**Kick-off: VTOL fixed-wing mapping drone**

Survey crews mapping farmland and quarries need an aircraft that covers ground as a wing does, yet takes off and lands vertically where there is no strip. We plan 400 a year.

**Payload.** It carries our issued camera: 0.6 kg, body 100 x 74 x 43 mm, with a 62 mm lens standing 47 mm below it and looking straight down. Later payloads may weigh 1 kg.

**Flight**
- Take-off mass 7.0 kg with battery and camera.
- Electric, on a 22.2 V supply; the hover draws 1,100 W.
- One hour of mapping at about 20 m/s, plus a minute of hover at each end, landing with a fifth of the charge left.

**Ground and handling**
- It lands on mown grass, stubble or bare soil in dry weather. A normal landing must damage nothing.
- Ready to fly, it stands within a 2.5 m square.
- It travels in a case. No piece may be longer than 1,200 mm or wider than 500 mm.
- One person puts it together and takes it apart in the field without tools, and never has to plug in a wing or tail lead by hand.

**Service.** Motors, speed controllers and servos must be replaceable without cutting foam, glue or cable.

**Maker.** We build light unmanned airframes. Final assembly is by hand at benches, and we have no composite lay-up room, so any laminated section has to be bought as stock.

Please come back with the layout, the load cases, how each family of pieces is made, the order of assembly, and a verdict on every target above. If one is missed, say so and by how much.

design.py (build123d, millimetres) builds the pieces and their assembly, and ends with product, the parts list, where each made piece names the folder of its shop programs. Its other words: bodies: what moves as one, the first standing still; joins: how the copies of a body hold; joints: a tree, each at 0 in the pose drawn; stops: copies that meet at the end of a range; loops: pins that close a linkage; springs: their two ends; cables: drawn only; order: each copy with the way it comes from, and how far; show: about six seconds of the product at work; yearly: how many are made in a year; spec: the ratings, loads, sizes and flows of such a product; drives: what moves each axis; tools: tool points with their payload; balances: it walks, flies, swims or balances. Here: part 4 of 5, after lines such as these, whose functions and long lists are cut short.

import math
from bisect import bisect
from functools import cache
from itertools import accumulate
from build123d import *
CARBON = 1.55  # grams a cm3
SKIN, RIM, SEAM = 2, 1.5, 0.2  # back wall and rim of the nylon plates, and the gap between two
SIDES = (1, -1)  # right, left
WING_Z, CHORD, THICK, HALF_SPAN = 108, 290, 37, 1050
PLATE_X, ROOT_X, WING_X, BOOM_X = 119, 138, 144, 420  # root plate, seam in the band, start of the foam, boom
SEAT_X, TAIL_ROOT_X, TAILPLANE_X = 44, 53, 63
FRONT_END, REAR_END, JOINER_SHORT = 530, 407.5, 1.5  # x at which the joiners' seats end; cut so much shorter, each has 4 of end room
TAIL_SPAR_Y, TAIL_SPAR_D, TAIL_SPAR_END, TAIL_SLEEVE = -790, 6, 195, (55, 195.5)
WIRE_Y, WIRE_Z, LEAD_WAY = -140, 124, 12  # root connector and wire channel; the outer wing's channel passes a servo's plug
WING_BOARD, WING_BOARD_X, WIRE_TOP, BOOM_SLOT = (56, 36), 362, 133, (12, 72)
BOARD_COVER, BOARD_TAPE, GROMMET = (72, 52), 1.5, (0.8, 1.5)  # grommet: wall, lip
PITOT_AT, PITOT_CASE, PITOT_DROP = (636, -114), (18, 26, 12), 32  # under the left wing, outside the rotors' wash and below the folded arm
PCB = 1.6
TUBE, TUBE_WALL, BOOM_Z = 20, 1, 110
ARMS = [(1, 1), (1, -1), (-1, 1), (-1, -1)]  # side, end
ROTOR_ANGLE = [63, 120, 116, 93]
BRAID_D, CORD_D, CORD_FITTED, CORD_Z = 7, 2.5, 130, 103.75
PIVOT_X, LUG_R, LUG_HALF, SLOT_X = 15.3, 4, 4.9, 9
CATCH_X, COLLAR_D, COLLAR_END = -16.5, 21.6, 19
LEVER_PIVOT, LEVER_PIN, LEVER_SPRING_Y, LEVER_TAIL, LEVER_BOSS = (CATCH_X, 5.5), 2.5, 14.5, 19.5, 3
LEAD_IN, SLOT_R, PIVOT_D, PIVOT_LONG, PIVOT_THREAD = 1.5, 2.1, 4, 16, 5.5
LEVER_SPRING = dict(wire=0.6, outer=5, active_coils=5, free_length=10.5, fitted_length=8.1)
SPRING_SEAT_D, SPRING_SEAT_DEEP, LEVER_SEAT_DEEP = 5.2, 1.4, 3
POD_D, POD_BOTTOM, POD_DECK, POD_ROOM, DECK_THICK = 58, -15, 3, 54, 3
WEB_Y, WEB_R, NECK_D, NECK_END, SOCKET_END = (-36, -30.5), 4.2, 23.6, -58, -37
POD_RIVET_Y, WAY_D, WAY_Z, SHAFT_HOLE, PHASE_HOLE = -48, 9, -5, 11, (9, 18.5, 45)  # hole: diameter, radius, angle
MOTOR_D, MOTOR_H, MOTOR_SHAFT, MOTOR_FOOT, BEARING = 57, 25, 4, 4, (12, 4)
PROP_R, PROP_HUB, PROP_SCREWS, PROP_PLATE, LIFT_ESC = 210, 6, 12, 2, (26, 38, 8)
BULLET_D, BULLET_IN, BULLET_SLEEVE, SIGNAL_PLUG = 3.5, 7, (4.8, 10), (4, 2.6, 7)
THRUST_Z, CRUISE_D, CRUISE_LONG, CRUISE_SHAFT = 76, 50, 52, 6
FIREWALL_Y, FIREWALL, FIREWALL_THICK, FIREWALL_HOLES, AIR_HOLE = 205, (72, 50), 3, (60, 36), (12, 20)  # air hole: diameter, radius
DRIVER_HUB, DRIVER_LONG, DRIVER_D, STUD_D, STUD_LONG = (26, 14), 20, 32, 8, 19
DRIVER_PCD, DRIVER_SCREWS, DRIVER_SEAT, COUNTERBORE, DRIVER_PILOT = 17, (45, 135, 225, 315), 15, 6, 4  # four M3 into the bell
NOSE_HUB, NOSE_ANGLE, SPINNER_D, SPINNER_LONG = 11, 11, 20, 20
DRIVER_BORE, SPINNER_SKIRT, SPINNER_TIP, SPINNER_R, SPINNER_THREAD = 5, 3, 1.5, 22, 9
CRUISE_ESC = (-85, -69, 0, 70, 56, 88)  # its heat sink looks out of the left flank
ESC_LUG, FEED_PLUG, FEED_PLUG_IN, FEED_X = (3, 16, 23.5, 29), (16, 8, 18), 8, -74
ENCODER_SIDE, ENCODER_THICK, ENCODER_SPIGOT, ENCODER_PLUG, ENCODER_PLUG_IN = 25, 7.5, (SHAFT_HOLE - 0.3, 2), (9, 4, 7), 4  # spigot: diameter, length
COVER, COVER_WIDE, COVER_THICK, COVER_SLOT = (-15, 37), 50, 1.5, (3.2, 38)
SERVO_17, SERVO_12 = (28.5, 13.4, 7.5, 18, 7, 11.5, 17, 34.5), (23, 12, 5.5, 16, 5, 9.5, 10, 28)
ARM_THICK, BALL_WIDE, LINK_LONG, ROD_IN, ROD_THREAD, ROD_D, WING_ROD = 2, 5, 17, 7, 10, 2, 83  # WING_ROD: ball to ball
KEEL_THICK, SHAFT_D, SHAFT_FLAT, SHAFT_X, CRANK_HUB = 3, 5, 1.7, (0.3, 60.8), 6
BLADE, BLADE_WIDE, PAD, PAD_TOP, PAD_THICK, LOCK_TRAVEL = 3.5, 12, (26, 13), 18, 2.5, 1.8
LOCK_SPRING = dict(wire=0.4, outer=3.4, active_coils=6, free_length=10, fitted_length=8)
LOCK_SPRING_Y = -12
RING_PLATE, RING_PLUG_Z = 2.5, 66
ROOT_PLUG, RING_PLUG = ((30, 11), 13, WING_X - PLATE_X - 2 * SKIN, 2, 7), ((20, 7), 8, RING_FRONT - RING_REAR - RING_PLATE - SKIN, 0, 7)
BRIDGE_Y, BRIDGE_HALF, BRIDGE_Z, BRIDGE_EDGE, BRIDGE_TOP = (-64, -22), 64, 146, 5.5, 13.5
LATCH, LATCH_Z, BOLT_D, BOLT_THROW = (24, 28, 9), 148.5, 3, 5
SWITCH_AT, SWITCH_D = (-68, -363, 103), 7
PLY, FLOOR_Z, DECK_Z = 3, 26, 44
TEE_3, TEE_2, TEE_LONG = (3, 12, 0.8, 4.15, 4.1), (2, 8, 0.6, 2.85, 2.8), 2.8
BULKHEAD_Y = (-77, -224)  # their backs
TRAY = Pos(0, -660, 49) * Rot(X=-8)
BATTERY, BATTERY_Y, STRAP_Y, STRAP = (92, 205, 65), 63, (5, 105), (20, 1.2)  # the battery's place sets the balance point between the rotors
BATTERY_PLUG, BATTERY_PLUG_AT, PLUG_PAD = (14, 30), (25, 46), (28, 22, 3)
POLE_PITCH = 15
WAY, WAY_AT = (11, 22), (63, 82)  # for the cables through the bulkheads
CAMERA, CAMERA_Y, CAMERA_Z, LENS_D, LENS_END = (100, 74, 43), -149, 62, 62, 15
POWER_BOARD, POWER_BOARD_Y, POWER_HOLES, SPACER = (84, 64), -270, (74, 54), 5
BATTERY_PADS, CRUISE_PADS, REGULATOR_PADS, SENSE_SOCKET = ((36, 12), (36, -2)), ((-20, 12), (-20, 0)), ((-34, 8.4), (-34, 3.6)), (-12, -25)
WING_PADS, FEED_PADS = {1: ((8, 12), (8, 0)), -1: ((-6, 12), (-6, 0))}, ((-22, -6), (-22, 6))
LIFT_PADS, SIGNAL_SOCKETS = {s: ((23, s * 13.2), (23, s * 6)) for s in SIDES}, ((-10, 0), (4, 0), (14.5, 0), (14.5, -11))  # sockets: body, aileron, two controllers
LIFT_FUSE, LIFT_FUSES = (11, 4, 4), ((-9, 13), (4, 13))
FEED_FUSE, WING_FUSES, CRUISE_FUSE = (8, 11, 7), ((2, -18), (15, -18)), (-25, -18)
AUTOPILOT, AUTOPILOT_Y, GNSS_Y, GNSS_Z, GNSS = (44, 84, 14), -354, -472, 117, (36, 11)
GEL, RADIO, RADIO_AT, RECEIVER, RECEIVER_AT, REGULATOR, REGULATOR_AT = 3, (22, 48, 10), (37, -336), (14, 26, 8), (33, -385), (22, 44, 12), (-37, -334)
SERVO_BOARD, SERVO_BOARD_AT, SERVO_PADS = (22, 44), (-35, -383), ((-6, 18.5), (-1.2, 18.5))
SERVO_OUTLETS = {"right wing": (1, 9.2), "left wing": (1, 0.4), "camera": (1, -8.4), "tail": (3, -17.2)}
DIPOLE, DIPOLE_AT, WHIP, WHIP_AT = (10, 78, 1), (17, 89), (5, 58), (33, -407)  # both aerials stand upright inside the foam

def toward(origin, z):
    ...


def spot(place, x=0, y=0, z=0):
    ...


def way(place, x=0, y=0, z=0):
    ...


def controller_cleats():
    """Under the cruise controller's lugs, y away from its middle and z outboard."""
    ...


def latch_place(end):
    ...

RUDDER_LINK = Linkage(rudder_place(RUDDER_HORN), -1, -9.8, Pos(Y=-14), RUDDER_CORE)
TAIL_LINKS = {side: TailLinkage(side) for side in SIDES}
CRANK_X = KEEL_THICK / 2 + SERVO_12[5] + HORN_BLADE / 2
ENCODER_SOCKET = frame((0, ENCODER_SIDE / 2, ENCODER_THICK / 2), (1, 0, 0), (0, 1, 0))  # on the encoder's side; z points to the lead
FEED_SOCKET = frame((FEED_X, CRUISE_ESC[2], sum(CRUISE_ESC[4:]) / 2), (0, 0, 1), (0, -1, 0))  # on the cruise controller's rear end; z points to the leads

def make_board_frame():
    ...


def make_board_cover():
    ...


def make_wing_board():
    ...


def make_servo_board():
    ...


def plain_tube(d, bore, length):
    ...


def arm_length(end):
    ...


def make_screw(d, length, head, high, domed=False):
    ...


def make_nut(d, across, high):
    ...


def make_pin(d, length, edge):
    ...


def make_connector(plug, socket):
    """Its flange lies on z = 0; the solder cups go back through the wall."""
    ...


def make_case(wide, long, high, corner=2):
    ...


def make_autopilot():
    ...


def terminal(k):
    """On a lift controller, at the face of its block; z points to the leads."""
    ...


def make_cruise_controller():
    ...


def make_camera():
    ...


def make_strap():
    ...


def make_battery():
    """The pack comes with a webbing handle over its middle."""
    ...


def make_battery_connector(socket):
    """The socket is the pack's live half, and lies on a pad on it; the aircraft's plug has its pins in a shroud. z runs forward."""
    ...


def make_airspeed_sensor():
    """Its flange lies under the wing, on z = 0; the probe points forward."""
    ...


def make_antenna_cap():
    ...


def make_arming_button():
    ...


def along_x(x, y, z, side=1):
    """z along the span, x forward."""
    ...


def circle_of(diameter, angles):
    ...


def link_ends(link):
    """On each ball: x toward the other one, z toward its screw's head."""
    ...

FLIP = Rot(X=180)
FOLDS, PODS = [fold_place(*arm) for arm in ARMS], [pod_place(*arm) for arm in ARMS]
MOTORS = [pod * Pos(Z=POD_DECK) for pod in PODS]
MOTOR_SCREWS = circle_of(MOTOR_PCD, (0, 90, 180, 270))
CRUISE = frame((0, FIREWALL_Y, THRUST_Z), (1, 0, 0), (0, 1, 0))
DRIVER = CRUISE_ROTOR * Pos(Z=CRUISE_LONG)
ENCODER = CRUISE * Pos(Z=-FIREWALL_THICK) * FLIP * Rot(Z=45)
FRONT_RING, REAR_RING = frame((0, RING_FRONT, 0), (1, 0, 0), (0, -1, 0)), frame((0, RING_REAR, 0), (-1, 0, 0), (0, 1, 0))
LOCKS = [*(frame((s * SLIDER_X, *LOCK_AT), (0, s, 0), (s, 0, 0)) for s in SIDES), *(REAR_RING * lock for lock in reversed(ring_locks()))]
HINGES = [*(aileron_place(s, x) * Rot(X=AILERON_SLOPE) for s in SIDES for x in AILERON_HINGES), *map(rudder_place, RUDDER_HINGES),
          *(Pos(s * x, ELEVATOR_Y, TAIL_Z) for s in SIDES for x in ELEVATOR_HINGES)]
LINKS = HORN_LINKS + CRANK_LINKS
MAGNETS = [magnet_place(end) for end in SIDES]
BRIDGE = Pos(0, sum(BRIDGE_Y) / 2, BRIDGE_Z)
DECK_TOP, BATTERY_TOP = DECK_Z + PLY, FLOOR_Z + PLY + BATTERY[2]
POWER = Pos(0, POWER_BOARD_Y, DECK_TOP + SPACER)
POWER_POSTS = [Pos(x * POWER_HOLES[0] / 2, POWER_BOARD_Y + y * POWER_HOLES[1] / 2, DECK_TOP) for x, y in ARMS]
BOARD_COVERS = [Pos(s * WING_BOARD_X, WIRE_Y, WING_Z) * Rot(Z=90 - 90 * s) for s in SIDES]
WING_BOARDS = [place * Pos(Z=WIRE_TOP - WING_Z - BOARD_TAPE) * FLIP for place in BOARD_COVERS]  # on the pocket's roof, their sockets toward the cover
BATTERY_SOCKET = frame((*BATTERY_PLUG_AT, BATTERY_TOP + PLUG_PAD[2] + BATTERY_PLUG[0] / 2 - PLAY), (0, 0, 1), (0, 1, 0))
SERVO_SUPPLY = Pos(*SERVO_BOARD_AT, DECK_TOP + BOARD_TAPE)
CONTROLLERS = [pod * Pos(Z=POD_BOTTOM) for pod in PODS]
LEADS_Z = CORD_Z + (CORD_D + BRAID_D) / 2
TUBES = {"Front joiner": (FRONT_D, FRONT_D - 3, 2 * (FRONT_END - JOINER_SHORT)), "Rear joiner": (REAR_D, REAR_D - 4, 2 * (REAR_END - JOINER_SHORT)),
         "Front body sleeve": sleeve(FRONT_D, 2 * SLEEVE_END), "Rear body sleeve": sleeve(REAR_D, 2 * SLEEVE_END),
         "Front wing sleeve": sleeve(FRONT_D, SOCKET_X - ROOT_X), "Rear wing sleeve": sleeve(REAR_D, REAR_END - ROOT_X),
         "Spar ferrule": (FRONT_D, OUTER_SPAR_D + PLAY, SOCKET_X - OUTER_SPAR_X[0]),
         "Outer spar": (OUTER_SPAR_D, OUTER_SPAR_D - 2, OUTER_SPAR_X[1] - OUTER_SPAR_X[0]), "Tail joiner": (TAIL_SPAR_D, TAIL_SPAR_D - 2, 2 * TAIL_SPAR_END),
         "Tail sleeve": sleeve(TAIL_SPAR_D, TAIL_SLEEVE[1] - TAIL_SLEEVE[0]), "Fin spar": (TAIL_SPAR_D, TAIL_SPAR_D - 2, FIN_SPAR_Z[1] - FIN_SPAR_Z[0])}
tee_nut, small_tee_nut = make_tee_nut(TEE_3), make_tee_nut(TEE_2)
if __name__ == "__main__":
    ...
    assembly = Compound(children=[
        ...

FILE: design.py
        *[POWER * Pos(*at, PCB) * make_case(*FEED_FUSE, 0.2) for at in WING_FUSES],  # Wing fuse
        POWER * Pos(*CRUISE_FUSE, PCB) * make_case(*FEED_FUSE, 0.2),  # Cruise fuse-1
        *[post * plain_tube(8, 3.2, SPACER) for post in POWER_POSTS],  # Spacer
        *[post * Pos(Z=SPACER + PCB) * make_screw(3, 12, 5.5, 3) for post in POWER_POSTS],  # Board screw
        *[post * Pos(Z=-PLY) * FLIP * tee_nut for post in POWER_POSTS],  # Board nut
        *[place * Pos(Z=COVER_THICK) * make_board_frame() for place in BOARD_COVERS],  # Board frame
        *[place * make_board_cover() for place in BOARD_COVERS],  # Board cover
        *[place * FLIP * make_case(*WING_BOARD, BOARD_TAPE) for place in WING_BOARDS],  # Board tape
        *[place * make_wing_board() for place in WING_BOARDS],  # Wing board
        *[place * Pos(*at, PCB) * make_case(*LIFT_FUSE, 0.2) for place in WING_BOARDS for at in LIFT_FUSES],  # Lift fuse
        Pos(0, AUTOPILOT_Y, DECK_TOP) * make_case(AUTOPILOT[0] - 4, AUTOPILOT[1] - 4, GEL),  # Gel pad-1
        Pos(0, AUTOPILOT_Y, DECK_TOP + GEL) * make_autopilot(),  # Autopilot-1
        Pos(*RADIO_AT, DECK_TOP) * make_case(*RADIO),  # Telemetry radio-1
        Pos(*RECEIVER_AT, DECK_TOP) * make_case(*RECEIVER),  # Control receiver-1
        Pos(*REGULATOR_AT, DECK_TOP) * make_case(*REGULATOR),  # Servo regulator-1
        SERVO_SUPPLY * FLIP * make_case(*SERVO_BOARD, BOARD_TAPE),  # Servo board tape-1
        SERVO_SUPPLY * make_servo_board(),  # Servo board-1
        Pos(0, GNSS_Y, GNSS_Z) * make_case(GNSS[0], *GNSS, 3),  # GNSS receiver-1
        Pos(*(sum(CRUISE_ESC[k:k + 2]) / 2 for k in (0, 2, 4))) * make_cruise_controller(),  # Cruise controller-1
        *[place * Pos(Z=-ESC_LUG[0]) * FLIP * make_screw(3, 8, 5.7, 1.65, True) for place in controller_cleats()],  # Controller screw
        FEED_SOCKET * Pos(Z=-FEED_PLUG_IN) * make_case(*FEED_PLUG, 0.2),  # Feed plug-1
        toward(SWITCH_AT, (-1, 0, 0)) * make_arming_button(),  # Arming button-1
        Pos(-PITOT_AT[0], PITOT_AT[1], WING_Z) * make_airspeed_sensor(),  # Airspeed sensor-1
        FRONT_RING * Pos(*DIPOLE_AT) * FLIP * make_case(*DIPOLE, 1),  # Antenna-1
        Pos(*WHIP_AT, DECK_Z) * make_pin(*WHIP, 0.5),  # Receiver antenna-1
        BRIDGE * Pos(Z=BRIDGE_TOP + 0.2) * make_antenna_cap(),  # Antenna cap-1
        BRIDGE * Pos(Z=BRIDGE_TOP - 2.5) * FLIP * make_nut(6, 10, 3),  # Antenna nut-1
        *[along_x(PLATE_X + SKIN, WIRE_Y, WIRE_Z, s) * make_connector(ROOT_PLUG, True) for s in SIDES],  # Root socket
        *[along_x(SKIN - WING_X, WIRE_Y, WIRE_Z, -s) * make_connector(ROOT_PLUG, False) for s in SIDES],  # Root plug
        FRONT_RING * Pos(0, RING_PLUG_Z, RING_PLATE) * make_connector(RING_PLUG, True),  # Ring socket-1
        REAR_RING * Pos(0, RING_PLUG_Z, SKIN) * make_connector(RING_PLUG, False),  # Ring plug-1
        Pos(BATTERY_PLUG_AT[0], BATTERY_PLUG_AT[1] + 12 + PLUG_PAD[1] / 2, BATTERY_TOP) * make_case(*PLUG_PAD),  # Plug pad-1
        BATTERY_SOCKET * make_battery_connector(True),  # Battery socket-1
        BATTERY_SOCKET * make_battery_connector(False),  # Battery plug-1
        Pos(0, BATTERY_Y, FLOOR_Z + PLY) * make_battery(),  # Battery-1
        *[Pos(0, y, FLOOR_Z + (PLY + BATTERY[2]) / 2) * make_strap() for y in STRAP_Y],  # Battery strap
        Pos(0, CAMERA_Y, CAMERA_Z) * make_camera(),  # Camera-1
    ])


# The product

ARM_NAMES = ["right front", "right rear", "left front", "left rear"]
SURFACES = ["right aileron", "left aileron", "rudder", "right elevator", "left elevator"]
LOCK_NAMES = ["right wing lock", "left wing lock", "right tail lock", "left tail lock"]
HAND, BOLTS = ["Right", "Left"], ["battery bolt", "payload bolt"]
HINGE_SETS = [(0, 1, 2), (3, 4, 5), (6, 7, 8), (9, 10), (11, 12)]
FOLD_ANGLE, LEVER_ANGLE, SERVO_SPEED = 91.4, 16, 460
UP, DOWN, FORE, AFT, RIGHT, LEFT = (0, 0, 1), (0, 0, -1), (0, 1, 0), (0, -1, 0), (1, 0, 0), (-1, 0, 0)
WHITE, BLACK, ANODISED = "#eef1f6 plastic", "#1c1d20 plastic", "black anodised aluminium"
ALLOY, NYLON = "aluminium 6061-T6", "PA6-GF30"


def one(name, k=0):
    return f"{name}-{k + 1}"


def some(name, count, k=0):
    """The k-th set of so many copies."""
    return [one(name, k * count + i) for i in range(count)]


def made(material, finish, *names):
    return {name: {"folder": name.lower().replace(" ", "_"), "material": material, "finish": finish} for name in names}


def bought(what, material, finish, grams, **more):
    return {"bought": what, "material": material, "finish": finish, "grams": grams, **more}


def thread(d, pitch, start, end, male=False):
    return {"male": male, "d": d, "pitch": pitch, "from": start, "to": end}


def carbon(d, bore, length):
    return bought(f"carbon tube {d:g} x {bore:g} x {length:g}", "carbon fibre", BLACK, round(math.pi / 4 * (d * d - bore * bore) * length * CARBON / 1000, 1))


def motor_pieces(kind, what, grams, high, holes):
    bell_threads = [thread(3, 0.5, spot(at, z=high), spot(at, z=high - 5.5)) for at in holes]
    feet = [thread(3, 0.5, spot(at), spot(at, z=MOTOR_FOOT)) for at in MOTOR_SCREWS]
    return {f"{kind} motor base": bought(what, "aluminium", ANODISED, grams[0], threads=feet), f"{kind} motor windings": bought(what, "copper", "copper", grams[1]),
            f"{kind} motor bearing": bought(what, "steel", "steel", 2), f"{kind} motor bell": bought(what, "steel", "blackened steel", grams[2], threads=bell_threads)}


def servo_pieces(kind, what, servo, grams):
    arm_z, arm = servo[5:7]
    return {f"{kind} case": bought(what, "ABS", BLACK, grams - 1), f"{kind} output": bought(what, "aluminium", ANODISED, 1, threads=[thread(2, 0.4, (0, arm, arm_z), (0, arm, arm_z + ARM_THICK))])}


def rod_threads(ball_to_ball):
    ends = LINK_LONG - ROD_IN, ball_to_ball - LINK_LONG + ROD_IN
    return [thread(ROD_D, 0.4, (x, 0, 0), (x + s * ROD_THREAD, 0, 0), True) for x, s in zip(ends, SIDES)]


HINGE, BALL_LINK, LATCH_UNIT = "pinned hinge point 3 x 28, nylon", "ball link M2 with brass ball", "spring bolt hatch latch 24 x 28"

pieces = {
    **made("foam", WHITE, "Right shell", "Left shell", "Battery hatch", "Payload hatch", "GNSS lid", "Belly pad", "Right wing", "Left wing", "Right aileron", "Left aileron",
           "Right inner panel", "Left inner panel", "Right outer panel", "Left outer panel", "Right tail shell", "Left tail shell", "Fin", "Fin strip", "Rudder", "Tailplane", "Elevator"),
    **made("foam", BLACK, "Camera cradle"),  # EVA; the white foam is EPO
    **made(NYLON, BLACK, "Right root plate", "Left root plate", "Right root rib", "Left root rib", "Front ring", "Rear ring", "Tail seat", "Tail rib", "Elevator cuff",
           "Elevator dog", "Elevator crank", "Front saddle", "Rear saddle", "Servo cover", "Servo frame", "Board frame", "Horn", "Aileron backing", "Rudder backing"),
    **made("ABS", BLACK, "Board cover"),
    **made(NYLON, "#34363a plastic", "Bridge"),
    "Wing lock slider": {"folder": "lock_slider", "material": "acetal (POM)", "finish": "#c8cacd plastic"},
    "Tail lock slider": {"folder": "lock_slider", "material": "acetal (POM)", "finish": BLACK},
    **made(ALLOY, ANODISED, "Fold base", "Fold knuckle", "Hook lever", "Motor pod", "Prop driver", "Spinner"),
    **made(ALLOY, "aluminium", "Elevator shaft"), **made("aluminium 5052-H32", ANODISED, "Pod lid"), **made("aluminium 7075-T6", "aluminium", "Lock cover"),
    **made("stainless steel 303", "stainless steel", "Lock pin"),
    **made("stainless steel 304", "stainless steel", "Lock spring", "Lever spring", "Pushrod", "Long tail rod", "Short tail rod"),
    **made("plywood", "birch", "Floor", "Deck", "Bulkhead", "Keel", "Former", "Battery stop", "Bridge plate", "Servo plate", "Cleat"), **made("plywood", "white paint", "Tail cover"),
    **made("phenolic laminate", BLACK, "Firewall"), **made("FR4", "green plastic", "Power board", "Wing board", "Servo board"),
    **{name: carbon(*sizes) for name, sizes in TUBES.items()},
    **{name: carbon(TUBE, TUBE - 2 * TUBE_WALL, arm_length(end) + SOCKET_END - COLLAR_END) for name, end in (("Front arm", 1), ("Rear arm", -1))},
    "Boom": bought("square carbon tube 20 x 1 x 312, drilled and slotted", "carbon fibre", BLACK, 35), "Rudder strip": bought("carbon strip 3 x 1 x 92", "carbon fibre", BLACK, 0.4),
    **motor_pieces("Lift", "brushless outrunner motor 5008, 340 rpm/V, 22 V 30 A", (16, 62, 53), MOTOR_H, circle_of(PROP_SCREWS, (0, 180))),
    **motor_pieces("Cruise", "brushless outrunner motor 4125, 330 rpm/V, 22 V 46 A", (22, 150, 114), CRUISE_LONG, circle_of(DRIVER_PCD, DRIVER_SCREWS)),
    **servo_pieces("Servo", "metal gear servo 17 g, 5 V 1.2 A", SERVO_17, 17), **servo_pieces("Tail servo", "metal gear servo 12 g, 5 V 0.9 A", SERVO_12, 12),
    "CCW propeller": bought("carbon propeller 16.5 x 5.5, anticlockwise", "carbon fibre", "#6f7277 plastic", 27),
    "CW propeller": bought("carbon propeller 16.5 x 5.5, clockwise", "carbon fibre", "#6f7277 plastic", 27),
    "Prop plate": bought("propeller clamp plate, two M3 at 12", "aluminium", ANODISED, 0.9), "Nose propeller": bought("electric propeller 16 x 10, hub drilled for two drive pins", NYLON, "#2f3135 plastic", 44),
    "Hinge fork": bought(HINGE, "PA6", BLACK, 0.2), "Hinge tongue": bought(HINGE, "PA6", BLACK, 0.2), "Link ball": bought(BALL_LINK, "brass", "brass", 0.4),
    "Link socket": bought(BALL_LINK, "PA6", BLACK, 0.3, threads=[thread(ROD_D, 0.4, (LINK_LONG, 0, 0), (LINK_LONG - ROD_IN - 2, 0, 0))]),

    "Latch case": bought(LATCH_UNIT, "aluminium", "aluminium", 6), "Latch bolt": bought(LATCH_UNIT, "steel", "steel", 1.5),
    "Lift controller": bought("brushless speed controller 22 V 40 A with plug-in terminals, current limit set to 30 A", "ABS", BLACK, 22),
    "Bullet socket": bought("bullet socket 3.5 mm, 45 A, sleeved", "brass", "#b3201a plastic", 0.7), "Bullet plug": bought("bullet plug 3.5 mm, 45 A, sleeved", "brass", BLACK, 0.7),
    "Signal plug": bought("keyed cable plug, 2 pins 1 A", "PA6", WHITE, 0.1),
    "Cruise controller": bought("brushless speed controller 22 V 60 A with heat sink, two screw lugs, XT60 feed socket, encoder input and propeller parking", "aluminium", ANODISED, 64),
    "Cruise encoder": bought("absolute magnetic shaft-end encoder, 14 bit, 28000 rpm, 5 V 0.1 W, housed, for four M3 on a 25 circle", "aluminium", ANODISED, 9),
    "Encoder magnet": bought("diametric magnet 6 x 2.5, N35SH, in an aluminium hub for a 6 shaft", "aluminium", "aluminium", 0.9),
    "Encoder plug": bought("keyed latching cable plug, 6 pins 1 A", "PA6", WHITE, 0.2),
    "Feed plug": bought("keyed cable connector XT60, female, 60 A", "PA6", BLACK, 4),
    "Lift fuse": bought("board fuse 40 A, 32 V", "PA6", WHITE, 0.4), "Wing fuse": bought("board fuse 80 A, 32 V", "PA6", WHITE, 1.2), "Cruise fuse": bought("board fuse 60 A, 32 V", "PA6", WHITE, 1.2),
    "Autopilot": bought("flight controller module with gyros, accelerometers and barometer, 5 V 2.5 W", "ABS", BLACK, 38), "Gel pad": bought("damping gel pad 40 x 80 x 3", "foam", BLACK, 3),
    "GNSS receiver": bought("GNSS receiver with compass, 5 V 0.5 W", "ABS", BLACK, 22), "Telemetry radio": bought("telemetry radio 900 MHz, 5 V 2 W", "ABS", BLACK, 16),
    "Control receiver": bought("radio control receiver, 5 V 0.3 W", "ABS", BLACK, 5), "Servo regulator": bought("step-down regulator 22 V to 5 V 10 A", "ABS", BLACK, 21),
    "Airspeed sensor": bought("CAN airspeed sensor with a long pitot-static tube on a mast, 5 V 0.2 W", "aluminium", "aluminium", 16),
    "Antenna": bought("self-adhesive dipole antenna 900 MHz, 78 x 10", "PET", BLACK, 1), "Receiver antenna": bought("sleeve dipole antenna 2.4 GHz, 5 x 58", "ABS", BLACK, 2),
    "Antenna cap": bought("blanking plug M6 x 0.75, for the seat of a survey antenna", "ABS", BLACK, 0.5, threads=[thread(6, 0.75, (0, 0, 0), (0, 0, -7), True)]),
    "Arming button": bought("arming push button with lamp, 7 mm", "ABS", BLACK, 2),
    "Root socket": bought("blind-mate socket, 2 x 60 A and 7 pins 3 A", "PA6", BLACK, 8), "Root plug": bought("blind-mate plug, 2 x 60 A and 7 pins 3 A", "PA6", BLACK, 8),
    "Ring socket": bought("blind-mate socket, 7 pins 3 A", "PA6", BLACK, 2), "Ring plug": bought("blind-mate plug, 7 pins 3 A", "PA6", BLACK, 2),
    "Battery socket": bought("anti-spark cable connector QS8, female, 110 A, 180 A peak", "PA6", BLACK, 19), "Battery plug": bought("cable connector QS8, shrouded male, 110 A, 180 A peak", "PA6", BLACK, 17),
    "Battery": bought("lithium battery pack 22.2 V 22 Ah, 200 A peak, with protection board, thermistor and handle", "ABS", "#30343c plastic", 2550),
    "Battery strap": bought("hook and loop cinch strap 20 x 450 with buckle", "fabric", BLACK, 9, flexible=True), "Camera": bought("mapping camera 24 MP with 35 mm lens, 5 V 4 W", "ABS", BLACK, 600),
    **{name: bought(f"blind rivet {size}, dome, aluminium, grip {grip}", "aluminium AlMg3.5", "aluminium", grams, set=True) for name, size, grip, grams in (
        ("Boom rivet", "3 x 6", "1.5 to 3.5", 0.14), ("Arm rivet", "3 x 6", "1.5 to 3.5", 0.14), ("Pod rivet", "3 x 6", "1.5 to 3.5", 0.14), ("Saddle rivet", "2.4 x 6", "2 to 4", 0.08))},
    "Pivot screw": bought("shoulder screw 4 x 16, M3, 12.9", "steel", "blackened steel", 2.6, threads=[thread(3, 0.5, (0, 0, -PIVOT_LONG), (0, 0, -PIVOT_LONG - PIVOT_THREAD), True)]),
    "Base liner": bought("smooth nylon sleeve 12 x 11 x 29", "PA6", BLACK, 0.6), "Knuckle liner": bought("smooth nylon sleeve 12 x 11 x 39", "PA6", BLACK, 0.8),
    "Pod bush": bought("slit neoprene sleeve 9 x 7 x 14", "rubber CR", "black rubber", 0.3), "Boom grommet": bought("oval rubber grommet for a slot 12 x 72 in 1 mm", "rubber EPDM", "black rubber", 1),
    **{name: bought("cable tie 2.5 x 100", "PA6", BLACK, 0.1) for name in ("Lead tie", "Pod tie")},
    **{name: bought(f"tee nut M{d} x {TEE_LONG + sheet:g}, round flange, ribbed barrel, steel", "steel", "zinc steel", grams, threads=[thread(d, pitch, (0, 0, sheet), (0, 0, -TEE_LONG))])
       for name, (d, _, sheet, *_), pitch, grams in (("Former nut", TEE_3, 0.5, 0.8), ("Board nut", TEE_3, 0.5, 0.8), ("Cleat nut", TEE_3, 0.5, 0.8), ("Bridge nut", TEE_2, 0.4, 0.3))},
    "Ring pad": bought("self-adhesive rubber pad 8 x 3", "rubber EPDM", "black rubber", 0.2),
    "Shaft bush": bought("oiled sintered bush 5 x 8 x 16", "sintered bronze", "bronze", 3.3), "Board tape": bought("double-sided foam tape 56 x 36 x 1.5", "foam", BLACK, 0.5),
    "Servo board tape": bought("double-sided foam tape 22 x 44 x 1.5", "foam", BLACK, 0.3), "Plug pad": bought("self-adhesive foam pad 28 x 22 x 3", "foam", BLACK, 0.3),
    "Cover screw": {"bought": "TAPPING 2.2x6.5", "finish": "blackened steel"}, "Bridge screw": {"bought": "ISO4762 M2x8", "finish": "blackened steel"},
    "Spacer": bought("round spacer M3 x 5, bore 3.2, outside 8, nylon", "PA6", BLACK, 0.2),
    # Every screw in a metal thread, and every plain nut, goes in with thread lock; in the tee nuts with a low-strength one, at 0.4 N m (M2: 0.12).
    **{name: {"bought": standard} for name, standard in {
        "Magnet": "MAGNET 8x3", "Firewall screw": "ISO7380 M3x14", "Motor screw": "ISO7380 M3x6", "Prop screw": "ISO7380 M3x12", "Lid screw": "ISO7380 M2.5x6",
        "Driver screw": "ISO4762 M3x20", "Drive pin": "ISO2338 2.5x10", "Former screw": "ISO4762 M3x10", "Tail cover screw": "ISO7380 M3x10", "Tail cover washer": "ISO7089 M3",
        "Controller screw": "ISO7380 M3x8", "Lever pin": "ISO2338 2.5x20", "Arm screw": "ISO4762 M2x8", "Ball screw": "ISO4762 M2x10", "Crank screw": "ISO4762 M2x6", "Tail servo screw": "ISO4762 M2x8",
        "Tail servo nut": "ISO4032 M2", "Jam nut": "ISO4032 M2", "Ball nut": "ISO4032 M2", "Board screw": "ISO4762 M3x12", "Lock nut": "ISO10511 M4",
        "Antenna nut": "ISO4035 M6x0.75", "Servo screw": "TAPPING 2.2x6.5", "Lock screw": "TAPPING 2.2x6.5", "Horn screw": "TAPPING 2.2x9.5"}.items()},
}
pieces["Prop driver"]["threads"] = [thread(STUD_D, 1.25, (0, 0, DRIVER_LONG + NOSE_HUB - 3), (0, 0, DRIVER_LONG + STUD_LONG), True)]
pieces["Elevator shaft"]["threads"] = [thread(2, 0.4, (CRANK_X, SHAFT_FLAT, 0), (CRANK_X, -SHAFT_D / 2, 0))]
pieces["Spinner"]["threads"] = [thread(STUD_D, 1.25, (0, 0, 0), (0, 0, SPINNER_THREAD))]
for name, link in (("Pushrod", RUDDER_LINK), ("Long tail rod", TAIL_LINKS[1]), ("Short tail rod", TAIL_LINKS[-1])):
    pieces[name]["threads"] = rod_threads(round((link.balls[1] - link.balls[0]).length))

bodies, joins, joints, stops, loops, springs, drives, order = {"airframe": ["Right shell-1"]}, [], [], [], [], [], [], []


def glue(piece, *others):
    joins.extend([piece, other, "glue"] for other in others)


def drive_in(plywood, nuts):
    """Tee nuts: the barrel is pressed in, the flange bedded in epoxy."""
    joins.extend([nut, plywood, "press"] for nut in nuts)
    glue(plywood, *nuts)


def put(copies, direction=None, travel=30, **more):
    return {"put": [copies] if isinstance(copies, str) else copies, **({"from": direction, "travel": travel} if direction else {}), **more}


def group(name, steps, direction, travel=30, **more):
    """Built aside, then put in as one."""
    return [{"group": name, "steps": steps}, put("@" + name, direction, travel, **more)]


def joint(name, kind, on, place, axis, **more):
    joints.append({"name": name, "type": kind, "on": on, "moves": name, "at": spot(place), "axis": way(place, *axis), **more})


def motor_copies(kind, k):
    return [one(f"{kind} motor base", k), one(f"{kind} motor windings", k), *some(f"{kind} motor bearing", 2, k), one(f"{kind} motor bell", k)]


def rivets(copies, place):
    return [put(copies[k::2], way(place, z=s), 15) for k, s in enumerate(SIDES)]


def folding_arm(k):
    """An arm with its lift drive: bodies, joints, and the steps that hang it on the boom. It slides over the leads that hang out of the fold's base; they are plugged in last, in the open pod."""
    (side, end), name, fold = ARMS[k], ARM_NAMES[k], FOLDS[k]
    arm, lever, rotor = f"{name} arm", f"{name} lever", f"{name} rotor"
    base, knuckle, hook, spring, pin, pivot, pod, lid, controller, plate = (one(piece, k) for piece in (
        "Fold base", "Fold knuckle", "Hook lever", "Lever spring", "Lever pin", "Pivot screw", "Motor pod", "Pod lid", "Lift controller", "Prop plate"))
    arm_tube, prop = one("Front arm" if end > 0 else "Rear arm", k // 2), one("CCW propeller" if side == end else "CW propeller", k // 2)
    base_liner, liner, bush, tie, *plugs = (one(piece, k) for piece in ("Base liner", "Knuckle liner", "Pod bush", "Pod tie", "Bullet socket", "Bullet plug", "Signal plug"))
    *stator, bell = motor_copies("Lift", k)
    bodies[arm] = [knuckle, liner, bush, tie, *plugs, spring, pin, pivot, arm_tube, pod, lid, controller, *stator, *some("Arm rivet", 4, k), *some("Pod rivet", 2, k), *some("Lid screw", 3, k), *some("Motor screw", 4, k)]
    bodies[lever], bodies[rotor] = [hook], [bell, prop, plate, *some("Prop screw", 2, k)]
    joint(arm, "hinge", "airframe", fold * Pos(X=PIVOT_X), DOWN, range=[0, FOLD_ANGLE], holds_by=[hook, base], after={lever: LEVER_ANGLE - 1, rotor: side * end * (90 - ROTOR_ANGLE[k])})
    joint(lever, "hinge", arm, fold * Pos(*LEVER_PIVOT), DOWN, range=[0, LEVER_ANGLE])
    joint(rotor, "hinge", arm, MOTORS[k], (0, 0, side * end))
    stops.extend([{"joint": arm, "at": at, "between": [knuckle, base]} for at in (0, FOLD_ANGLE)]
                 + [{"joint": lever, "at": at, "between": [hook, other]} for at, other in ((0, base), (LEVER_ANGLE, knuckle))])
    seat = SPRING_SEAT_DEEP - COLLAR_D / 2
    springs.append({"copy": spring, "from": [arm, spot(fold, seat, LEVER_SPRING_Y)], "to": [lever, spot(fold, seat - LEVER_SPRING["fitted_length"], LEVER_SPRING_Y)]})
    drives.append({"joint": rotor, "by": [stator[1], bell], "rated": 0.5, "peak": 0.8, "speed": 6700 * 6})  # 0.028 N m an ampere: 19 and 30 A
    joins.extend([[pin, knuckle, "press"], [tie, bush, "tie"], *([plug, controller, "press"] for plug in plugs)])  # sprung contacts hold the plugs, and a hand pulls them out
    glue(controller, lid)
    glue(arm_tube, knuckle, pod)  # epoxy fills and seals the tubes' joints before they are riveted
    for pair in ((base, one("Boom", k // 2)), (base_liner, base), (liner, knuckle), (bush, pod)):
        glue(*pair)
    outward, inboard = way(fold, y=1), way(fold, x=-1)
    return [put(base_liner, outward, 40),
            *group(arm, [put(knuckle), put(arm_tube, outward), *rivets(some("Arm rivet", 4, k), fold), put(liner, way(fold, y=-1), 50),
                         put(pod, outward), *rivets(some("Pod rivet", 2, k), PODS[k]), put([*stator, bell], UP), put(some("Motor screw", 4, k), DOWN)], outward),
            put(pivot, way(fold, z=1)), put(spring, inboard), put(hook, inboard), put(pin, way(fold, z=1)), put(bush, outward, 15), put(tie, in_place="tied"),
            *group(f"{name} lid", [put(lid), put(controller, UP), put(plugs, way(fold, y=-1), 10)], DOWN), put(some("Lid screw", 3, k), DOWN),
            put(prop, UP), put(plate, UP), put(some("Prop screw", 2, k), UP)]


def hinges(k, surface, fixed):
    for i in HINGE_SETS[k]:
        glue(one("Hinge fork", i), fixed)
        glue(one("Hinge tongue", i), surface)
    return [[one("Hinge fork", i), one("Hinge tongue", i)] for i in HINGE_SETS[k]]


def linkage(k, surface_copies, wire, servo, swing, torque):
    """The bodies and joints from a servo to its surface, and the steps that fit the pushrod."""
    name, link = SURFACES[k], LINKS[k]
    arm, bar = f"{name} servo", f"{name} rod"
    sockets, balls, jam_nuts = (some(piece, 2, k) for piece in ("Link socket", "Link ball", "Jam nut"))
    bodies[name] = [*surface_copies, *(one("Hinge tongue", i) for i in HINGE_SETS[k]), balls[1], one("Ball screw", k), one("Ball nut", k)]
    bodies[arm], bodies[bar] = [servo[1], balls[0], one("Arm screw", k)], [wire, *jam_nuts, *sockets]
    ends = link_ends(link)
    joint(name, "hinge", "airframe", link.hinge, RIGHT, range=[-swing, swing])
    joint(arm, "hinge", "airframe", link.servo, UP)
    joint(bar, "ball", arm, ends[0], UP)
    loops.append({"between": [bar, name], "type": "ball", "at": spot(ends[1]), "axis": way(ends[1], z=1)})
    pull = (link.balls[1] - link.balls[0]).normalized()
    ratio = abs((link.balls[1] - link.hinge.position).cross(pull).dot(Vector(way(link.hinge, x=1)))) / (link.balls[0] - link.servo.position).cross(Vector(way(link.servo, z=1))).length
    drives.append({"joint": name, "by": servo, "rated": round(ratio * torque / 2, 2), "peak": round(ratio * torque, 2), "speed": round(SERVO_SPEED / ratio)})
    return [*group(bar, [put(wire), *(put(nut, way(end, x=-1), 12) for nut, end in zip(jam_nuts, ends)),
                         *(put([socket, ball], way(end, x=-1), 10) for socket, ball, end in zip(sockets, balls, ends))], tuple(link.screw_way), 6), put(one("Arm screw", k), tuple(link.screw_way), 9)]


def ball_bolt(k):
    return [put(one("Ball screw", k), tuple(LINKS[k].screw_way), 11), put(one("Ball nut", k), tuple(-LINKS[k].screw_way), 4)]


def horn_drive(k, surface, fixed, backing, swing, more=()):
    """Steps that fit a surface's horn, those that fit its servo, and those that fit its pushrod."""
    link, servo = LINKS[k], [one("Servo case", k), one("Servo output", k)]
    horn, cover_rim, cover, horn_screws = *(one(piece, k) for piece in ("Horn", "Servo frame", "Servo cover")), some("Horn screw", 2, k)
    glue(cover_rim, fixed)
    glue(surface, horn, backing)
    outside = way(link.cover, z=-1)
    return ([put(backing, way(link.backing, z=1)), put(horn, way(link.horn, z=1)), put(horn_screws, way(link.horn, z=1))],
            [put(cover_rim, outside), *group(f"{SURFACES[k]} cover", [put(cover), put(servo, way(link.cover, z=1)), put(some("Servo screw", 2, k), way(link.servo, z=1), 10)], outside),
             put(some("Cover screw", 4, k), outside)],
            [*linkage(k, [surface, horn, backing, *horn_screws, *more], one("Pushrod", k), servo, swing, 0.35), *ball_bolt(k)])


def lock(k):
    """Steps that build a lock into its plate."""
    name, place, slider, spring = LOCK_NAMES[k], LOCKS[k], one("Wing lock slider" if k < 2 else "Tail lock slider", k % 2), one("Lock spring", k)
    bodies[name] = [slider]
    joint(name, "slide", "airframe", place * Pos(Z=BLADE / 2), AFT, range=[0, LOCK_TRAVEL])
    springs.append({"copy": spring, "from": ["airframe", spot(place, 0, LOCK_SPRING_Y, BLADE / 2)], "to": [name, spot(place, 0, LOCK_SPRING_Y + LOCK_SPRING["fitted_length"], BLADE / 2)]})
    return [put(copies, way(place, z=1), 20) for copies in (slider, spring, one("Lock cover", k), some("Lock screw", 2, k))]


def lock_pin(k):
    return [put(one("Lock pin", k), way(LOCKS[k], z=-1), 15), put(one("Lock nut", k), way(LOCKS[k], z=1), 15)]


def pressed(*locks):
    return {bodies[LOCK_NAMES[k]][0]: way(LOCKS[k], y=-LOCK_TRAVEL) for k in locks}


def wing(k):
    """Steps that build a wing and push it onto the joiners. The board is soldered on the bench to the root plug's and the arms' leads, and these are drawn through the boom before it is glued in;
    board, servo and sensor are plugged together while the underside is still open."""
    side, hand = SIDES[k], HAND[k]
    foam, aileron, root_rib, inner_panel, outer_panel = (one(f"{hand} {piece}") for piece in ("wing", "aileron", "root rib", "inner panel", "outer panel"))
    front, rear, outer, boom, saddle_1, saddle_2, board_frame, board_cover, tape, board, plug = (one(piece, k) for piece in (
        "Front wing sleeve", "Rear wing sleeve", "Outer spar", "Boom", "Front saddle", "Rear saddle", "Board frame", "Board cover", "Board tape", "Wing board", "Root plug"))
    glue(foam, front, rear, outer, boom, root_rib, inner_panel, outer_panel, board_frame)
    ferrule, sensor = one("Spar ferrule", k), ["Airspeed sensor-1"] * (side < 0)
    glue(front, root_rib, saddle_1, ferrule)
    glue(outer, ferrule)
    glue(outer_panel, *sensor)
    glue(boom, one("Boom grommet", k))
    glue(rear, root_rib, saddle_2)
    glue(tape, board, foam)
    fuses = some("Lift fuse", 2, k)
    glue(board, *fuses)  # soldered
    glue(plug, root_rib)
    horn_steps, servo_steps, rod_steps = horn_drive(k, aileron, foam, one("Aileron backing", k), 20)
    top, inboard, outboard, arms = way(HINGES[3 * k], z=1), (-side, 0, 0), (side, 0, 0), (2 * k, 2 * k + 1)
    bases = [step for i in arms for step in (put(one("Fold base", i), way(FOLDS[i], y=1)), *rivets(some("Boom rivet", 4, i), FOLDS[i]))]
    return group(f"{hand} wing".lower(), [
        put(foam), *group(f"{hand} spar".lower(), [put(front), put(ferrule, outboard, 80), put(outer, outboard, 80)], DOWN, 40), put(rear, DOWN, 40),
        *group(f"{hand} boom".lower(), [put(boom), put(one("Boom grommet", k), UP, 10), put([saddle_1, saddle_2], UP), put(some("Saddle rivet", 8, k), UP),
                                        put(some("Lead tie", 2, k), in_place="tied"), *bases], DOWN, 50),
        *group(f"{hand} rib".lower(), [put(root_rib), *lock_pin(k), put(plug, inboard)], inboard),
        *group(f"{hand} board".lower(), [put(board), put(fuses, DOWN), put(tape, UP)], DOWN, 40), *servo_steps,
        *(group("sensor panel", [put(outer_panel), put(sensor, DOWN)], DOWN) if sensor else [put(outer_panel, DOWN)]), put(inner_panel, DOWN), put(board_frame, DOWN),
        *group(SURFACES[k], [put(aileron), *(put(pair, top) for pair in hinges(k, aileron, foam)), *horn_steps], top), *rod_steps,
        *(step for i in arms for step in folding_arm(i)), put(board_cover, DOWN), put(some("Cover screw", 4, 3 + k), DOWN)], outboard, FRONT_END - ROOT_X + 10, aside=pressed(k))


def elevator_drive(k):
    servo, shaft, crank, outboard = [one("Tail servo case", k), one("Tail servo output", k)], one("Elevator shaft", k), one("Elevator crank", k), (SIDES[k], 0, 0)
    rod_steps = linkage(3 + k, [one("Elevator", k), one("Elevator cuff", k), one("Elevator dog", k), shaft, crank, one("Crank screw", k)], one(("Long tail rod", "Short tail rod")[k]), servo, 20, 0.25)
    return [*group(f"{SURFACES[3 + k]} drive", [put(servo), *rod_steps, *group(f"{SURFACES[3 + k]} shaft", [put(shaft), put(crank, (-SIDES[k], 0, 0)), put(one("Crank screw", k), FORE, 8)], outboard),
                                                *ball_bolt(3 + k)], outboard), put(some("Tail servo screw", 2, k), outboard)]


def tailplane(k):
    foam, tail_sleeve, tail_rib, elevator, cuff = (one(piece, k) for piece in ("Tailplane", "Tail sleeve", "Tail rib", "Elevator", "Elevator cuff"))
    joins.extend([[foam, tail_sleeve, "overmould"], [tail_rib, one("Tail seat", k), "snap"]])
    glue(tail_rib, foam, tail_sleeve)
    glue(cuff, elevator)
    inboard = (-SIDES[k], 0, 0)
    return group(f"{HAND[k]} tailplane".lower(), [put(tail_rib), *group(f"{HAND[k]} tail foam".lower(), [put(tail_sleeve), put(foam, (SIDES[k], 0, 0), 150)], (SIDES[k], 0, 0)),
                                                  *group(SURFACES[3 + k], [put(elevator), put(cuff, inboard), *(put(pair, FORE) for pair in hinges(3 + k, elevator, foam))], AFT)],
                 (SIDES[k], 0, 0), TAIL_SPAR_END - TAIL_ROOT_X + 10)


def tail():
    """One module, which unlatches at the ring. With the loose joiner drawn out, the belly cover comes down with both elevator servos on their rods."""
    shells, cleats, cleat_nuts = [one(f"{hand} tail shell") for hand in HAND], some("Cleat", 2), some("Cleat nut", 2)
    glue(shells[0], shells[1])
    for k, shell in enumerate(shells):
        glue(shell, "Keel-1", "Fin-1", "Rear ring-1", one("Tail seat", k), *cleats)
        drive_in(cleats[k], [cleat_nuts[k]])
        glue(one("Elevator dog", k), one("Elevator shaft", k))
    glue("Keel-1", "Shaft bush-1")
    glue("Servo plate-1", "Tail cover-1", *some("Tail servo nut", 4))
    glue("Ring plug-1", "Rear ring-1")
    glue("Rudder strip-1", "Rudder-1")
    glue("Fin-1", "Fin spar-1", "Fin strip-1")
    horn_steps, servo_steps, rod_steps = horn_drive(2, "Rudder-1", "Fin-1", "Rudder backing-1", 25, ["Rudder strip-1"])
    rudder = group("rudder", [put("Rudder-1"), put("Rudder strip-1", RIGHT), *(put(pair, FORE) for pair in hinges(2, "Rudder-1", "Fin-1")), *horn_steps], AFT)
    above, below = way(TRAY, z=1), way(TRAY, z=-1)
    return [
        put(shells[0]),
        *group("elevator drives", [put("Servo plate-1"), put("Tail cover-1", below), put(cleats, above), put(cleat_nuts, above),
                                   put(some("Tail cover washer", 2), below), put(some("Tail cover screw", 2), below),
                                   put(some("Tail servo nut", 2), LEFT), put(some("Tail servo nut", 2, 1), RIGHT), *elevator_drive(1),
                                   *group("keel", [put("Keel-1"), put("Shaft bush-1", RIGHT)], RIGHT), *elevator_drive(0)], LEFT, 80),
        *group("fin", [put("Fin-1"), put("Fin spar-1", RIGHT), put("Fin strip-1", RIGHT), *rudder, *servo_steps, *rod_steps], LEFT), put(shells[1], LEFT, 80),
        put("Tail seat-1", RIGHT), put("Tail seat-2", LEFT), put("Elevator dog-1", RIGHT), put("Elevator dog-2", LEFT),
        put("Tail joiner-1", RIGHT, 260), *group("rear ring", [put("Rear ring-1"), *lock(2), *lock(3), put("Ring plug-1", FORE)], FORE), *tailplane(0), *tailplane(1)]


def hatch_steps(k, name):
    case, bolt, magnet = one("Latch case", k), one("Latch bolt", k), one("Magnet", 2 * k + 1)
    bodies[BOLTS[k]] = [bolt]
    place = latch_place(SIDES[k])
    joint(BOLTS[k], "slide", "airframe", place * Pos(Z=LATCH[2] / 2), FORE, range=[0, BOLT_THROW], holds_by=[bolt, case])
    glue(one(name), case, magnet)
    return group(name.lower(), [put(one(name)), put(magnet, way(MAGNETS[k], z=-1)), put([case, bolt], UP)], None,
                 turn={"at": spot(place, z=LATCH[2]), "axis": way(place, x=1), "angle": 6}, path=[way(place, y=BOLT_THROW + 1), (0, 0, 60)])


def fuselage():
    shells, stator = [one(f"{hand} shell") for hand in HAND], motor_copies("Cruise", 0)
    trapped, body_sleeves, body_magnets = ["Floor-1", "Deck-1", *some("Bulkhead", 2), "Former-1"], ["Front body sleeve-1", "Rear body sleeve-1"], some("Magnet", 4)[::2]
    boxes = ["Telemetry radio-1", "Control receiver-1", "Servo regulator-1", "Gel pad-1", "Servo board tape-1"]
    for shell, hand in zip(shells, HAND):
        glue(shell, *trapped, *body_sleeves, *body_magnets, one(f"{hand} root plate"), "Front ring-1", "Bridge plate-1", "Belly pad-1", "GNSS receiver-1")
    for k, hand in enumerate(HAND):
        glue(one(f"{hand} root plate"), *body_sleeves, one("Root socket", k))
    cleats, cleat_nuts = some("Cleat", 2, 1), some("Cleat nut", 2, 1)  # the cruise controller's
    glue(shells[1], shells[0], "Arming button-1", *cleats)
    for cleat, cleat_nut in zip(cleats, cleat_nuts):
        drive_in(cleat, [cleat_nut])
    joins.append(["Feed plug-1", "Cruise controller-1", "press"])  # its sprung contacts hold it, and a hand pulls it out
    glue("Power board-1", *some("Wing fuse", 2), "Cruise fuse-1")  # soldered
    glue("Deck-1", *boxes)  # on adhesive tape, from which they peel
    glue("Deck-1", "Receiver antenna-1")
    glue("Servo board tape-1", "Servo board-1")
    for plywood, nut in (("Deck-1", "Board nut"), ("Former-1", "Former nut"), ("Bridge plate-1", "Bridge nut")):
        drive_in(plywood, some(nut, 4))
    glue("Floor-1", "Camera cradle-1", *some("Battery stop", 2))
    glue("Front ring-1", "Ring socket-1", "Antenna-1", *some("Ring pad", 2))
    glue("Gel pad-1", "Autopilot-1")
    glue("Plug pad-1", "Battery socket-1", "Battery-1")
    joins.extend([["Camera-1", "Camera cradle-1", "press"], ["GNSS lid-1", "GNSS receiver-1", "press"],
                  ["Battery plug-1", "Battery socket-1", "press"],  # its sprung contacts hold it, and a hand pulls it out
                  *([strap, other, "tie"] for strap in some("Battery strap", 2) for other in ("Battery-1", "Floor-1")),  # drawn tight and closed by hook and loop
                  *([*some("Magnet", 2, k), "magnet"] for k in range(len(MAGNETS)))])
    glue("Encoder magnet-1", stator[-1])  # with retaining compound
    joins.extend([*([pin, "Prop driver-1", "press"] for pin in some("Drive pin", 2)),
                  ["Encoder plug-1", "Cruise encoder-1", "press"]])  # its latch holds it, and a hand pulls it out
    bodies["cruise propeller"] = [stator[-1], "Encoder magnet-1", "Prop driver-1", *some("Drive pin", 2), *some("Driver screw", 4), "Nose propeller-1", "Spinner-1"]
    joint("cruise propeller", "hinge", "airframe", DRIVER, UP)  # it runs only in the air; for take-off and landing its controller holds it level, at NOSE_ANGLE or half a turn on
    drives.append({"joint": "cruise propeller", "by": [stator[1], stator[-1]], "rated": 0.7, "peak": 1.25, "speed": 6900 * 6})  # at full throttle on a fresh pack the propeller asks 1.2 N m and 43 A
    return [put(shells[0]), *group("floor", [put("Floor-1"), put(some("Battery stop", 2), UP)], LEFT, 80), put(some("Bulkhead", 2), LEFT, 90), put("Camera cradle-1", LEFT, 80),
            *group("avionics", [put("Deck-1"), put(some("Board nut", 4), DOWN), put(some("Spacer", 4), UP), put("Power board-1", UP), put([*some("Wing fuse", 2), "Cruise fuse-1"], UP), put(some("Board screw", 4), UP), put([*boxes, "Receiver antenna-1"], UP), put(["Autopilot-1", "Servo board-1"], UP)], LEFT, 90),
            *group("former", [put("Former-1"), put(some("Former nut", 4), FORE)], LEFT, 70), put(body_magnets, LEFT, 10),
            *group("left half", [put(shells[1]), *(step for end, cleat, nut in zip(("upper", "lower"), cleats, cleat_nuts) for step in group(f"{end} cleat", [put(cleat), put(nut, LEFT)], RIGHT)),
                                 put("Cruise controller-1", RIGHT), put(some("Controller screw", 2), RIGHT, 15), put("Arming button-1", LEFT)], LEFT, 90),
            put("Feed plug-1", AFT, 15), put("Belly pad-1", DOWN), put("GNSS receiver-1", UP, 40), put(body_sleeves, RIGHT, 280),
            *group("nose drive", [put("Firewall-1"), put(stator, FORE), put("Encoder magnet-1", AFT), put("Cruise encoder-1", AFT), put(some("Firewall screw", 4), AFT)], None, path=[(0, -75, 0), (0, 0, 110)]),
            put(some("Former screw", 4), AFT, 15), put("Encoder plug-1", way(ENCODER * ENCODER_SOCKET, z=1), 8),
            *(step for k, hand in enumerate(HAND) for step in group(f"{hand} plate".lower(), [put(one(f"{hand} root plate")), *lock(k), put(one("Root socket", k), (SIDES[k], 0, 0))], (SIDES[k], 0, 0))),
            *group("front ring", [put("Front ring-1"), *lock_pin(2), *lock_pin(3), put(["Ring socket-1", *some("Ring pad", 2)], AFT), put("Antenna-1", FORE)], AFT),
            *group("bridge plate", [put("Bridge plate-1"), put(some("Bridge nut", 4), DOWN)], UP),
            *group("bridge", [put("Bridge-1"), put("Antenna cap-1", UP), put("Antenna nut-1", DOWN)], UP), put(some("Bridge screw", 4), UP)]


order += [*tail(), *group("fuselage", fuselage(), FORE, aside=pressed(2, 3)), put(["Front joiner-1", "Rear joiner-1"], RIGHT, FRONT_END + WING_X), *wing(0), *wing(1), put("Camera-1", UP, 150),
          put("Battery-1", path=[(0, 0, 27), (0, 25, 0), (0, 0, 110)]), put(some("Battery strap", 2), in_place="threaded"),
          *group("battery socket", [put("Battery socket-1"), put("Plug pad-1", DOWN)], UP, 70), put("Battery plug-1", AFT, 15),
          *hatch_steps(0, "Battery hatch"), *hatch_steps(1, "Payload hatch"), put("GNSS lid-1", UP),
          *group("prop driver", [put("Prop driver-1"), put(some("Drive pin", 2), FORE)], FORE), put(some("Driver screw", 4), FORE), put("Nose propeller-1", FORE), put("Spinner-1", FORE)]

# Supply rails
#   22.2 V, 50 A in the hover and 166 A with all five motors at their peak: battery with its protection (200 A), anti-spark connector (180 A), 8 AWG pair, power board (shunt of 0.17 milliohm).
#     From there 12 AWG pairs to each root connector (60 A) and wing board, 14 AWG pairs through boom, fold and arm to bullet plugs (45 A) on each lift controller (40 A, limited to its motor's 30),
#     and a 12 AWG pair to a plug (60 A) on the cruise controller (60 A; its motor 46 A peak).
#     Each of these feeds has a fuse where it leaves its board: 80 A for a wing, 40 A for a lift controller, 60 A for the cruise controller.
#   5 V, 2 A: the power board's converter, by a six-core lead with the current and voltage signals, to the autopilot, and from it to GNSS, radio, receiver and arming button (1.1 A in all).
#   5 V, 0.02 A: the cruise controller's sensor port, by a shielded six-core lead with the angle signals, to the cruise encoder.
#   5 V, 10 A, 6.2 A at the peak: the servo regulator, fed from the power board through a 5 A fuse, by an 18 AWG pair to the servo board, which fuses each branch. None of it passes the autopilot.
#     24 AWG cores and JST PH contacts (2 A) carry each branch: a wing (aileron servo 1.2 A, airspeed sensor 0.04 A; fuse 2 A; root pins 3 A), the camera (0.8 A; fuse 1.5 A),
#     and, on two cores, contacts and ring pins for each pole, the tail (rudder servo 1.2 A, elevator servos 0.9 A each; fuse 4 A).
# Outputs and inputs of the autopilot
#   Lift controllers, aileron servos and the left wing's airspeed sensor: six-core lead (ground, three signals, CAN pair), root connector, wing board, and a lead to each. Cruise controller: its own lead.
#   Rudder and elevator servos: four-core lead, ring connector, a lead to each. Three phase wires with bullet plugs run from every controller to its motor; none has a brake, and only the cruise motor an encoder.
#   While it is armed and its throttle is shut, the cruise controller stops its propeller level and holds it, with up to 10 A. The level is taught once, when the driver has been screwed on.
#   Radio and receiver each have a coaxial lead to an upright dipole.
# The arming button and the radio link cut all drives; the battery connector isolates them.
cables = []
ESC_TOP = POD_BOTTOM + LIFT_ESC[2]
RED, DARK, GREY = "#b3201a rubber", "black rubber", "#8a8d92 rubber"
SERVO_LEAD, SIGNAL_LEAD, AWG_8, AWG_12, AWG_14, AWG_18 = 2.8, 3, 6.3, 4.2, 3.2, 1.8


def cable(d, finish, *points, arm=(None,), cores=1):
    """Through points on the airframe, and then on through those of an arm."""
    on = [("airframe", Vector(p)) for p in points] + [(arm[0], Vector(p)) for p in arm[1:]]
    steps = [b - a for (_, a), (_, b) in zip(on, on[1:])]
    ways = [(a / a.dot(a) + b / b.dot(b)).normalized() for a, b in zip([steps[0], *steps], [*steps, steps[-1]])]
    cables.append({"d": d, "finish": finish, "cores": cores, "through": [[body, [round(v, 1) for v in p], [round(v, 3) for v in w]] for (body, p), w in zip(on, ways)]})


def outlet(name):
    return [spot(SERVO_SUPPLY, *SERVO_OUTLETS[name], PCB + z) for z in (4, 12)]


def beside(points, shift):
    return [Vector(p) + Vector(shift) for p in points]


def soldered(board, pad, rise=5):
    return [spot(board, *pad, PCB), spot(board, *pad, PCB + rise)]


def autopilot_socket(side, row):
    return [(11 * side, AUTOPILOT_Y + 12 * row - 30, DECK_TOP + GEL + AUTOPILOT[2] + z) for z in (-4, 3)]


def flank(side, z):
    """Forward through both bulkheads, past the camera's cradle."""
    return [(side * x, y, z) for x, y in ((WAY_AT[0], BULKHEAD_Y[1]), (66, -195), (66, -105), (WAY_AT[0], BULKHEAD_Y[0] - 5))]


def to_root(side, lane):
    """From the rear bulkhead's window, round the camera, to one of three places on the root socket."""
    y = WIRE_Y + 10 * lane
    return [(side * x, *yz) for x, *yz in ((30 + 7 * lane, -222, 89 - 3 * lane), (45 + 5 * lane, -202, 96 - 4 * lane), (57 + 2 * lane, -182, 102 - 6 * lane), (59 + lane, y - 12, 111 - lane),
                                           (72, y - 1, WIRE_Z - 1), (90, y, WIRE_Z), (PLATE_X + SKIN - 7, y, WIRE_Z))]


for pole, (finish, s) in enumerate(((RED, 1), (DARK, -1))):
    z, across = WAY_AT[1] - 5.5 * s, s * POLE_PITCH / 2
    x = BATTERY_PLUG_AT[0] + across
    cable(AWG_8, finish, (x, 160, BATTERY_TOP), (x, 143, BATTERY_TOP + 8), (x, 115, BATTERY_TOP + 10), spot(BATTERY_SOCKET, 0, across, 30))
    cable(AWG_8, finish, *soldered(POWER, BATTERY_PADS[pole], 4), (45, -250 - 12 * pole, z - 3), *flank(1, z), (62, -52, z + 6), (57 - 3 * pole, -28, 96 + 7 * pole), (x + 15, -3, BATTERY_TOP + 10 + 3 * pole),
          spot(BATTERY_SOCKET, 0, across, -24), spot(BATTERY_SOCKET, 0, across, -8))
    z = WAY_AT[1] - 4.5 - 2.5 * s
    cable(AWG_12, finish, *soldered(POWER, CRUISE_PADS[pole]), (-33, -252 - 11 * pole, z - 2), (-54, -242 - 4 * pole, z), *flank(-1, z), (-63, -56, z - 1),
          *(spot(FEED_SOCKET, -3.6 * s, 0, FEED_PLUG[2] - FEED_PLUG_IN + more) for more in (12, 0)))
    x, y = REGULATOR_PADS[pole]
    cable(AWG_18, finish, *soldered(POWER, (x, y), 3), (x + 3 * s, -280, 66), (REGULATOR_AT[0] + 3 * s, -305, 67), (REGULATOR_AT[0] + 3 * s, -318, DECK_TOP + REGULATOR[2]))
    x, y, _ = spot(SERVO_SUPPLY, *SERVO_PADS[pole])
    cable(AWG_18, finish, *soldered(SERVO_SUPPLY, SERVO_PADS[pole], 8), (x, y + 8, 66), (x, y + 16, DECK_TOP + REGULATOR[2]))
    for side, board in zip(SIDES, WING_BOARDS):
        lane, (x, y) = s * side, WING_PADS[side][pole]
        cable(AWG_12, finish, *soldered(POWER, (x, y), 9), (x + side * (11 + 5 * lane), POWER_BOARD_Y + y + 14, 80 + 5 * pole), *to_root(side, lane))
        cable(AWG_12, finish, (side * (WING_X - SKIN + 7), WIRE_Y + 10 * lane, WIRE_Z), (side * 166, WIRE_Y + 6 * lane, WIRE_Z), (side * 185, WIRE_Y + 6 * lane, WIRE_Z), (side * 290, WIRE_Y + 6 * lane, WIRE_Z - 5), (side * 320, WIRE_Y + 6 * lane, WIRE_Z - 7),
              spot(board, FEED_PADS[pole][0] - 4, FEED_PADS[pole][1], 12), spot(board, *FEED_PADS[pole], PCB))
for k, (side, end) in enumerate(ARMS):
    arm, fold, pod, board, hand = f"{ARM_NAMES[k]} arm", FOLDS[k], PODS[k], WING_BOARDS[k // 2], side * end
    # From the board the leads bow across to the boom's slot, and swing along it as the arm folds. The tie on the pod's bush takes the cord's pull off the plugs.
    in_boom = [*((side * BOOM_X, WIRE_Y + end * y, LEADS_Z) for y in (30, CORD_FITTED / 2)), spot(fold, y=-32), spot(fold, y=-8)]
    in_arm = [spot(fold, y=y) for y in (8, 45)]
    cable(BRAID_D, DARK, *in_boom, arm=(arm, *in_arm))  # the braided sleeve
    for i, (d, finish, pad, x, z, cores) in enumerate(((AWG_14, RED, LIFT_PADS[-hand][0], -1.6, -0.6, 1), (AWG_14, DARK, LIFT_PADS[-hand][1], 1.6, -0.6, 1), (2, GREY, SIGNAL_SOCKETS[2 + (hand > 0)], 0, 1.5, 2))):
        y, lay, plug = WIRE_Y + end * (abs(pad[1]) or 9.6), (end * x, 0, z), CONTROLLERS[k] * terminal(i)
        cable(d, finish, *soldered(board, pad, 4), (side * 394, y, 118), (side * 409, y, 125 + z), *beside([(side * BOOM_X, WIRE_Y + end * 12, 119), *in_boom], lay),
              arm=(arm, *beside([*in_arm, spot(pod, 0, -80), spot(pod, 0, -52, -1), spot(pod, 0, -37, WAY_Z), spot(pod, 0, -23, WAY_Z)], lay),
                   spot(plug, z=BULLET_SLEEVE[1] + 2), spot(plug, z=BULLET_SLEEVE[1] if cores == 1 else SIGNAL_PLUG[2] - 4)), cores=cores)
    for i, at in enumerate(circle_of(3, (165, 45, 285))):  # the phases cross the controller to its far end, so that the lid comes down with it
        phase, x = pod * Pos(circle_of(2 * PHASE_HOLE[1] - 1, PHASE_HOLE[2:])[0].position) * at, 7 + 2.4 * i
        cable(2.2, DARK, arm=(arm, spot(pod, x, -17, ESC_TOP), spot(pod, x, -7, ESC_TOP + 2.4), spot(pod, x + 0.5, 4, ESC_TOP + 2.4), spot(phase, z=1), spot(phase, z=POD_DECK + MOTOR_FOOT + 2)))

for side in SIDES:  # the shock cords, knotted behind their ties
    cable(CORD_D, DARK, *((side * BOOM_X, WIRE_Y + end * (CORD_FITTED / 2 + 2 * CORD_D), CORD_Z) for end in SIDES))
for s, at in zip((-1, 0, 1), circle_of(4, (90, 210, 330))):
    x, _, z = spot(CRUISE * circle_of(2 * AIR_HOLE[1] - 2, [135])[0] * at)
    cable(AWG_14, DARK, (CRUISE_ESC[1], 60, 72 + 5 * s), (-60, 85, 70 + 5 * s), (-55, 130, 62 + 4 * s), (-53, 162, 52 + 4 * s), (-42, 180, 48 + 3.5 * s), (x - 10, 190, z - 7), (x, 201, z), (x, FIREWALL_Y + MOTOR_FOOT + 2, z))
cable(SIGNAL_LEAD, GREY, *(spot(ENCODER * ENCODER_SOCKET, z=ENCODER_PLUG[2] - ENCODER_PLUG_IN + z) for z in (0, 5)), (-26, 196, 96), (-41, 195, 94), (-51, 186, 90), (-55, 165, 87), (-57, 125, 85), (-61, 85, 84), (CRUISE_ESC[1], 60, 83), cores=6)
cable(2, GREY, *autopilot_socket(-1, 5), (-20, -308, 82), (-50, -255, 87), *flank(-1, 85), (-62, -50, 85), (-60, -15, 84), (CRUISE_ESC[1], 12, 82), cores=2)
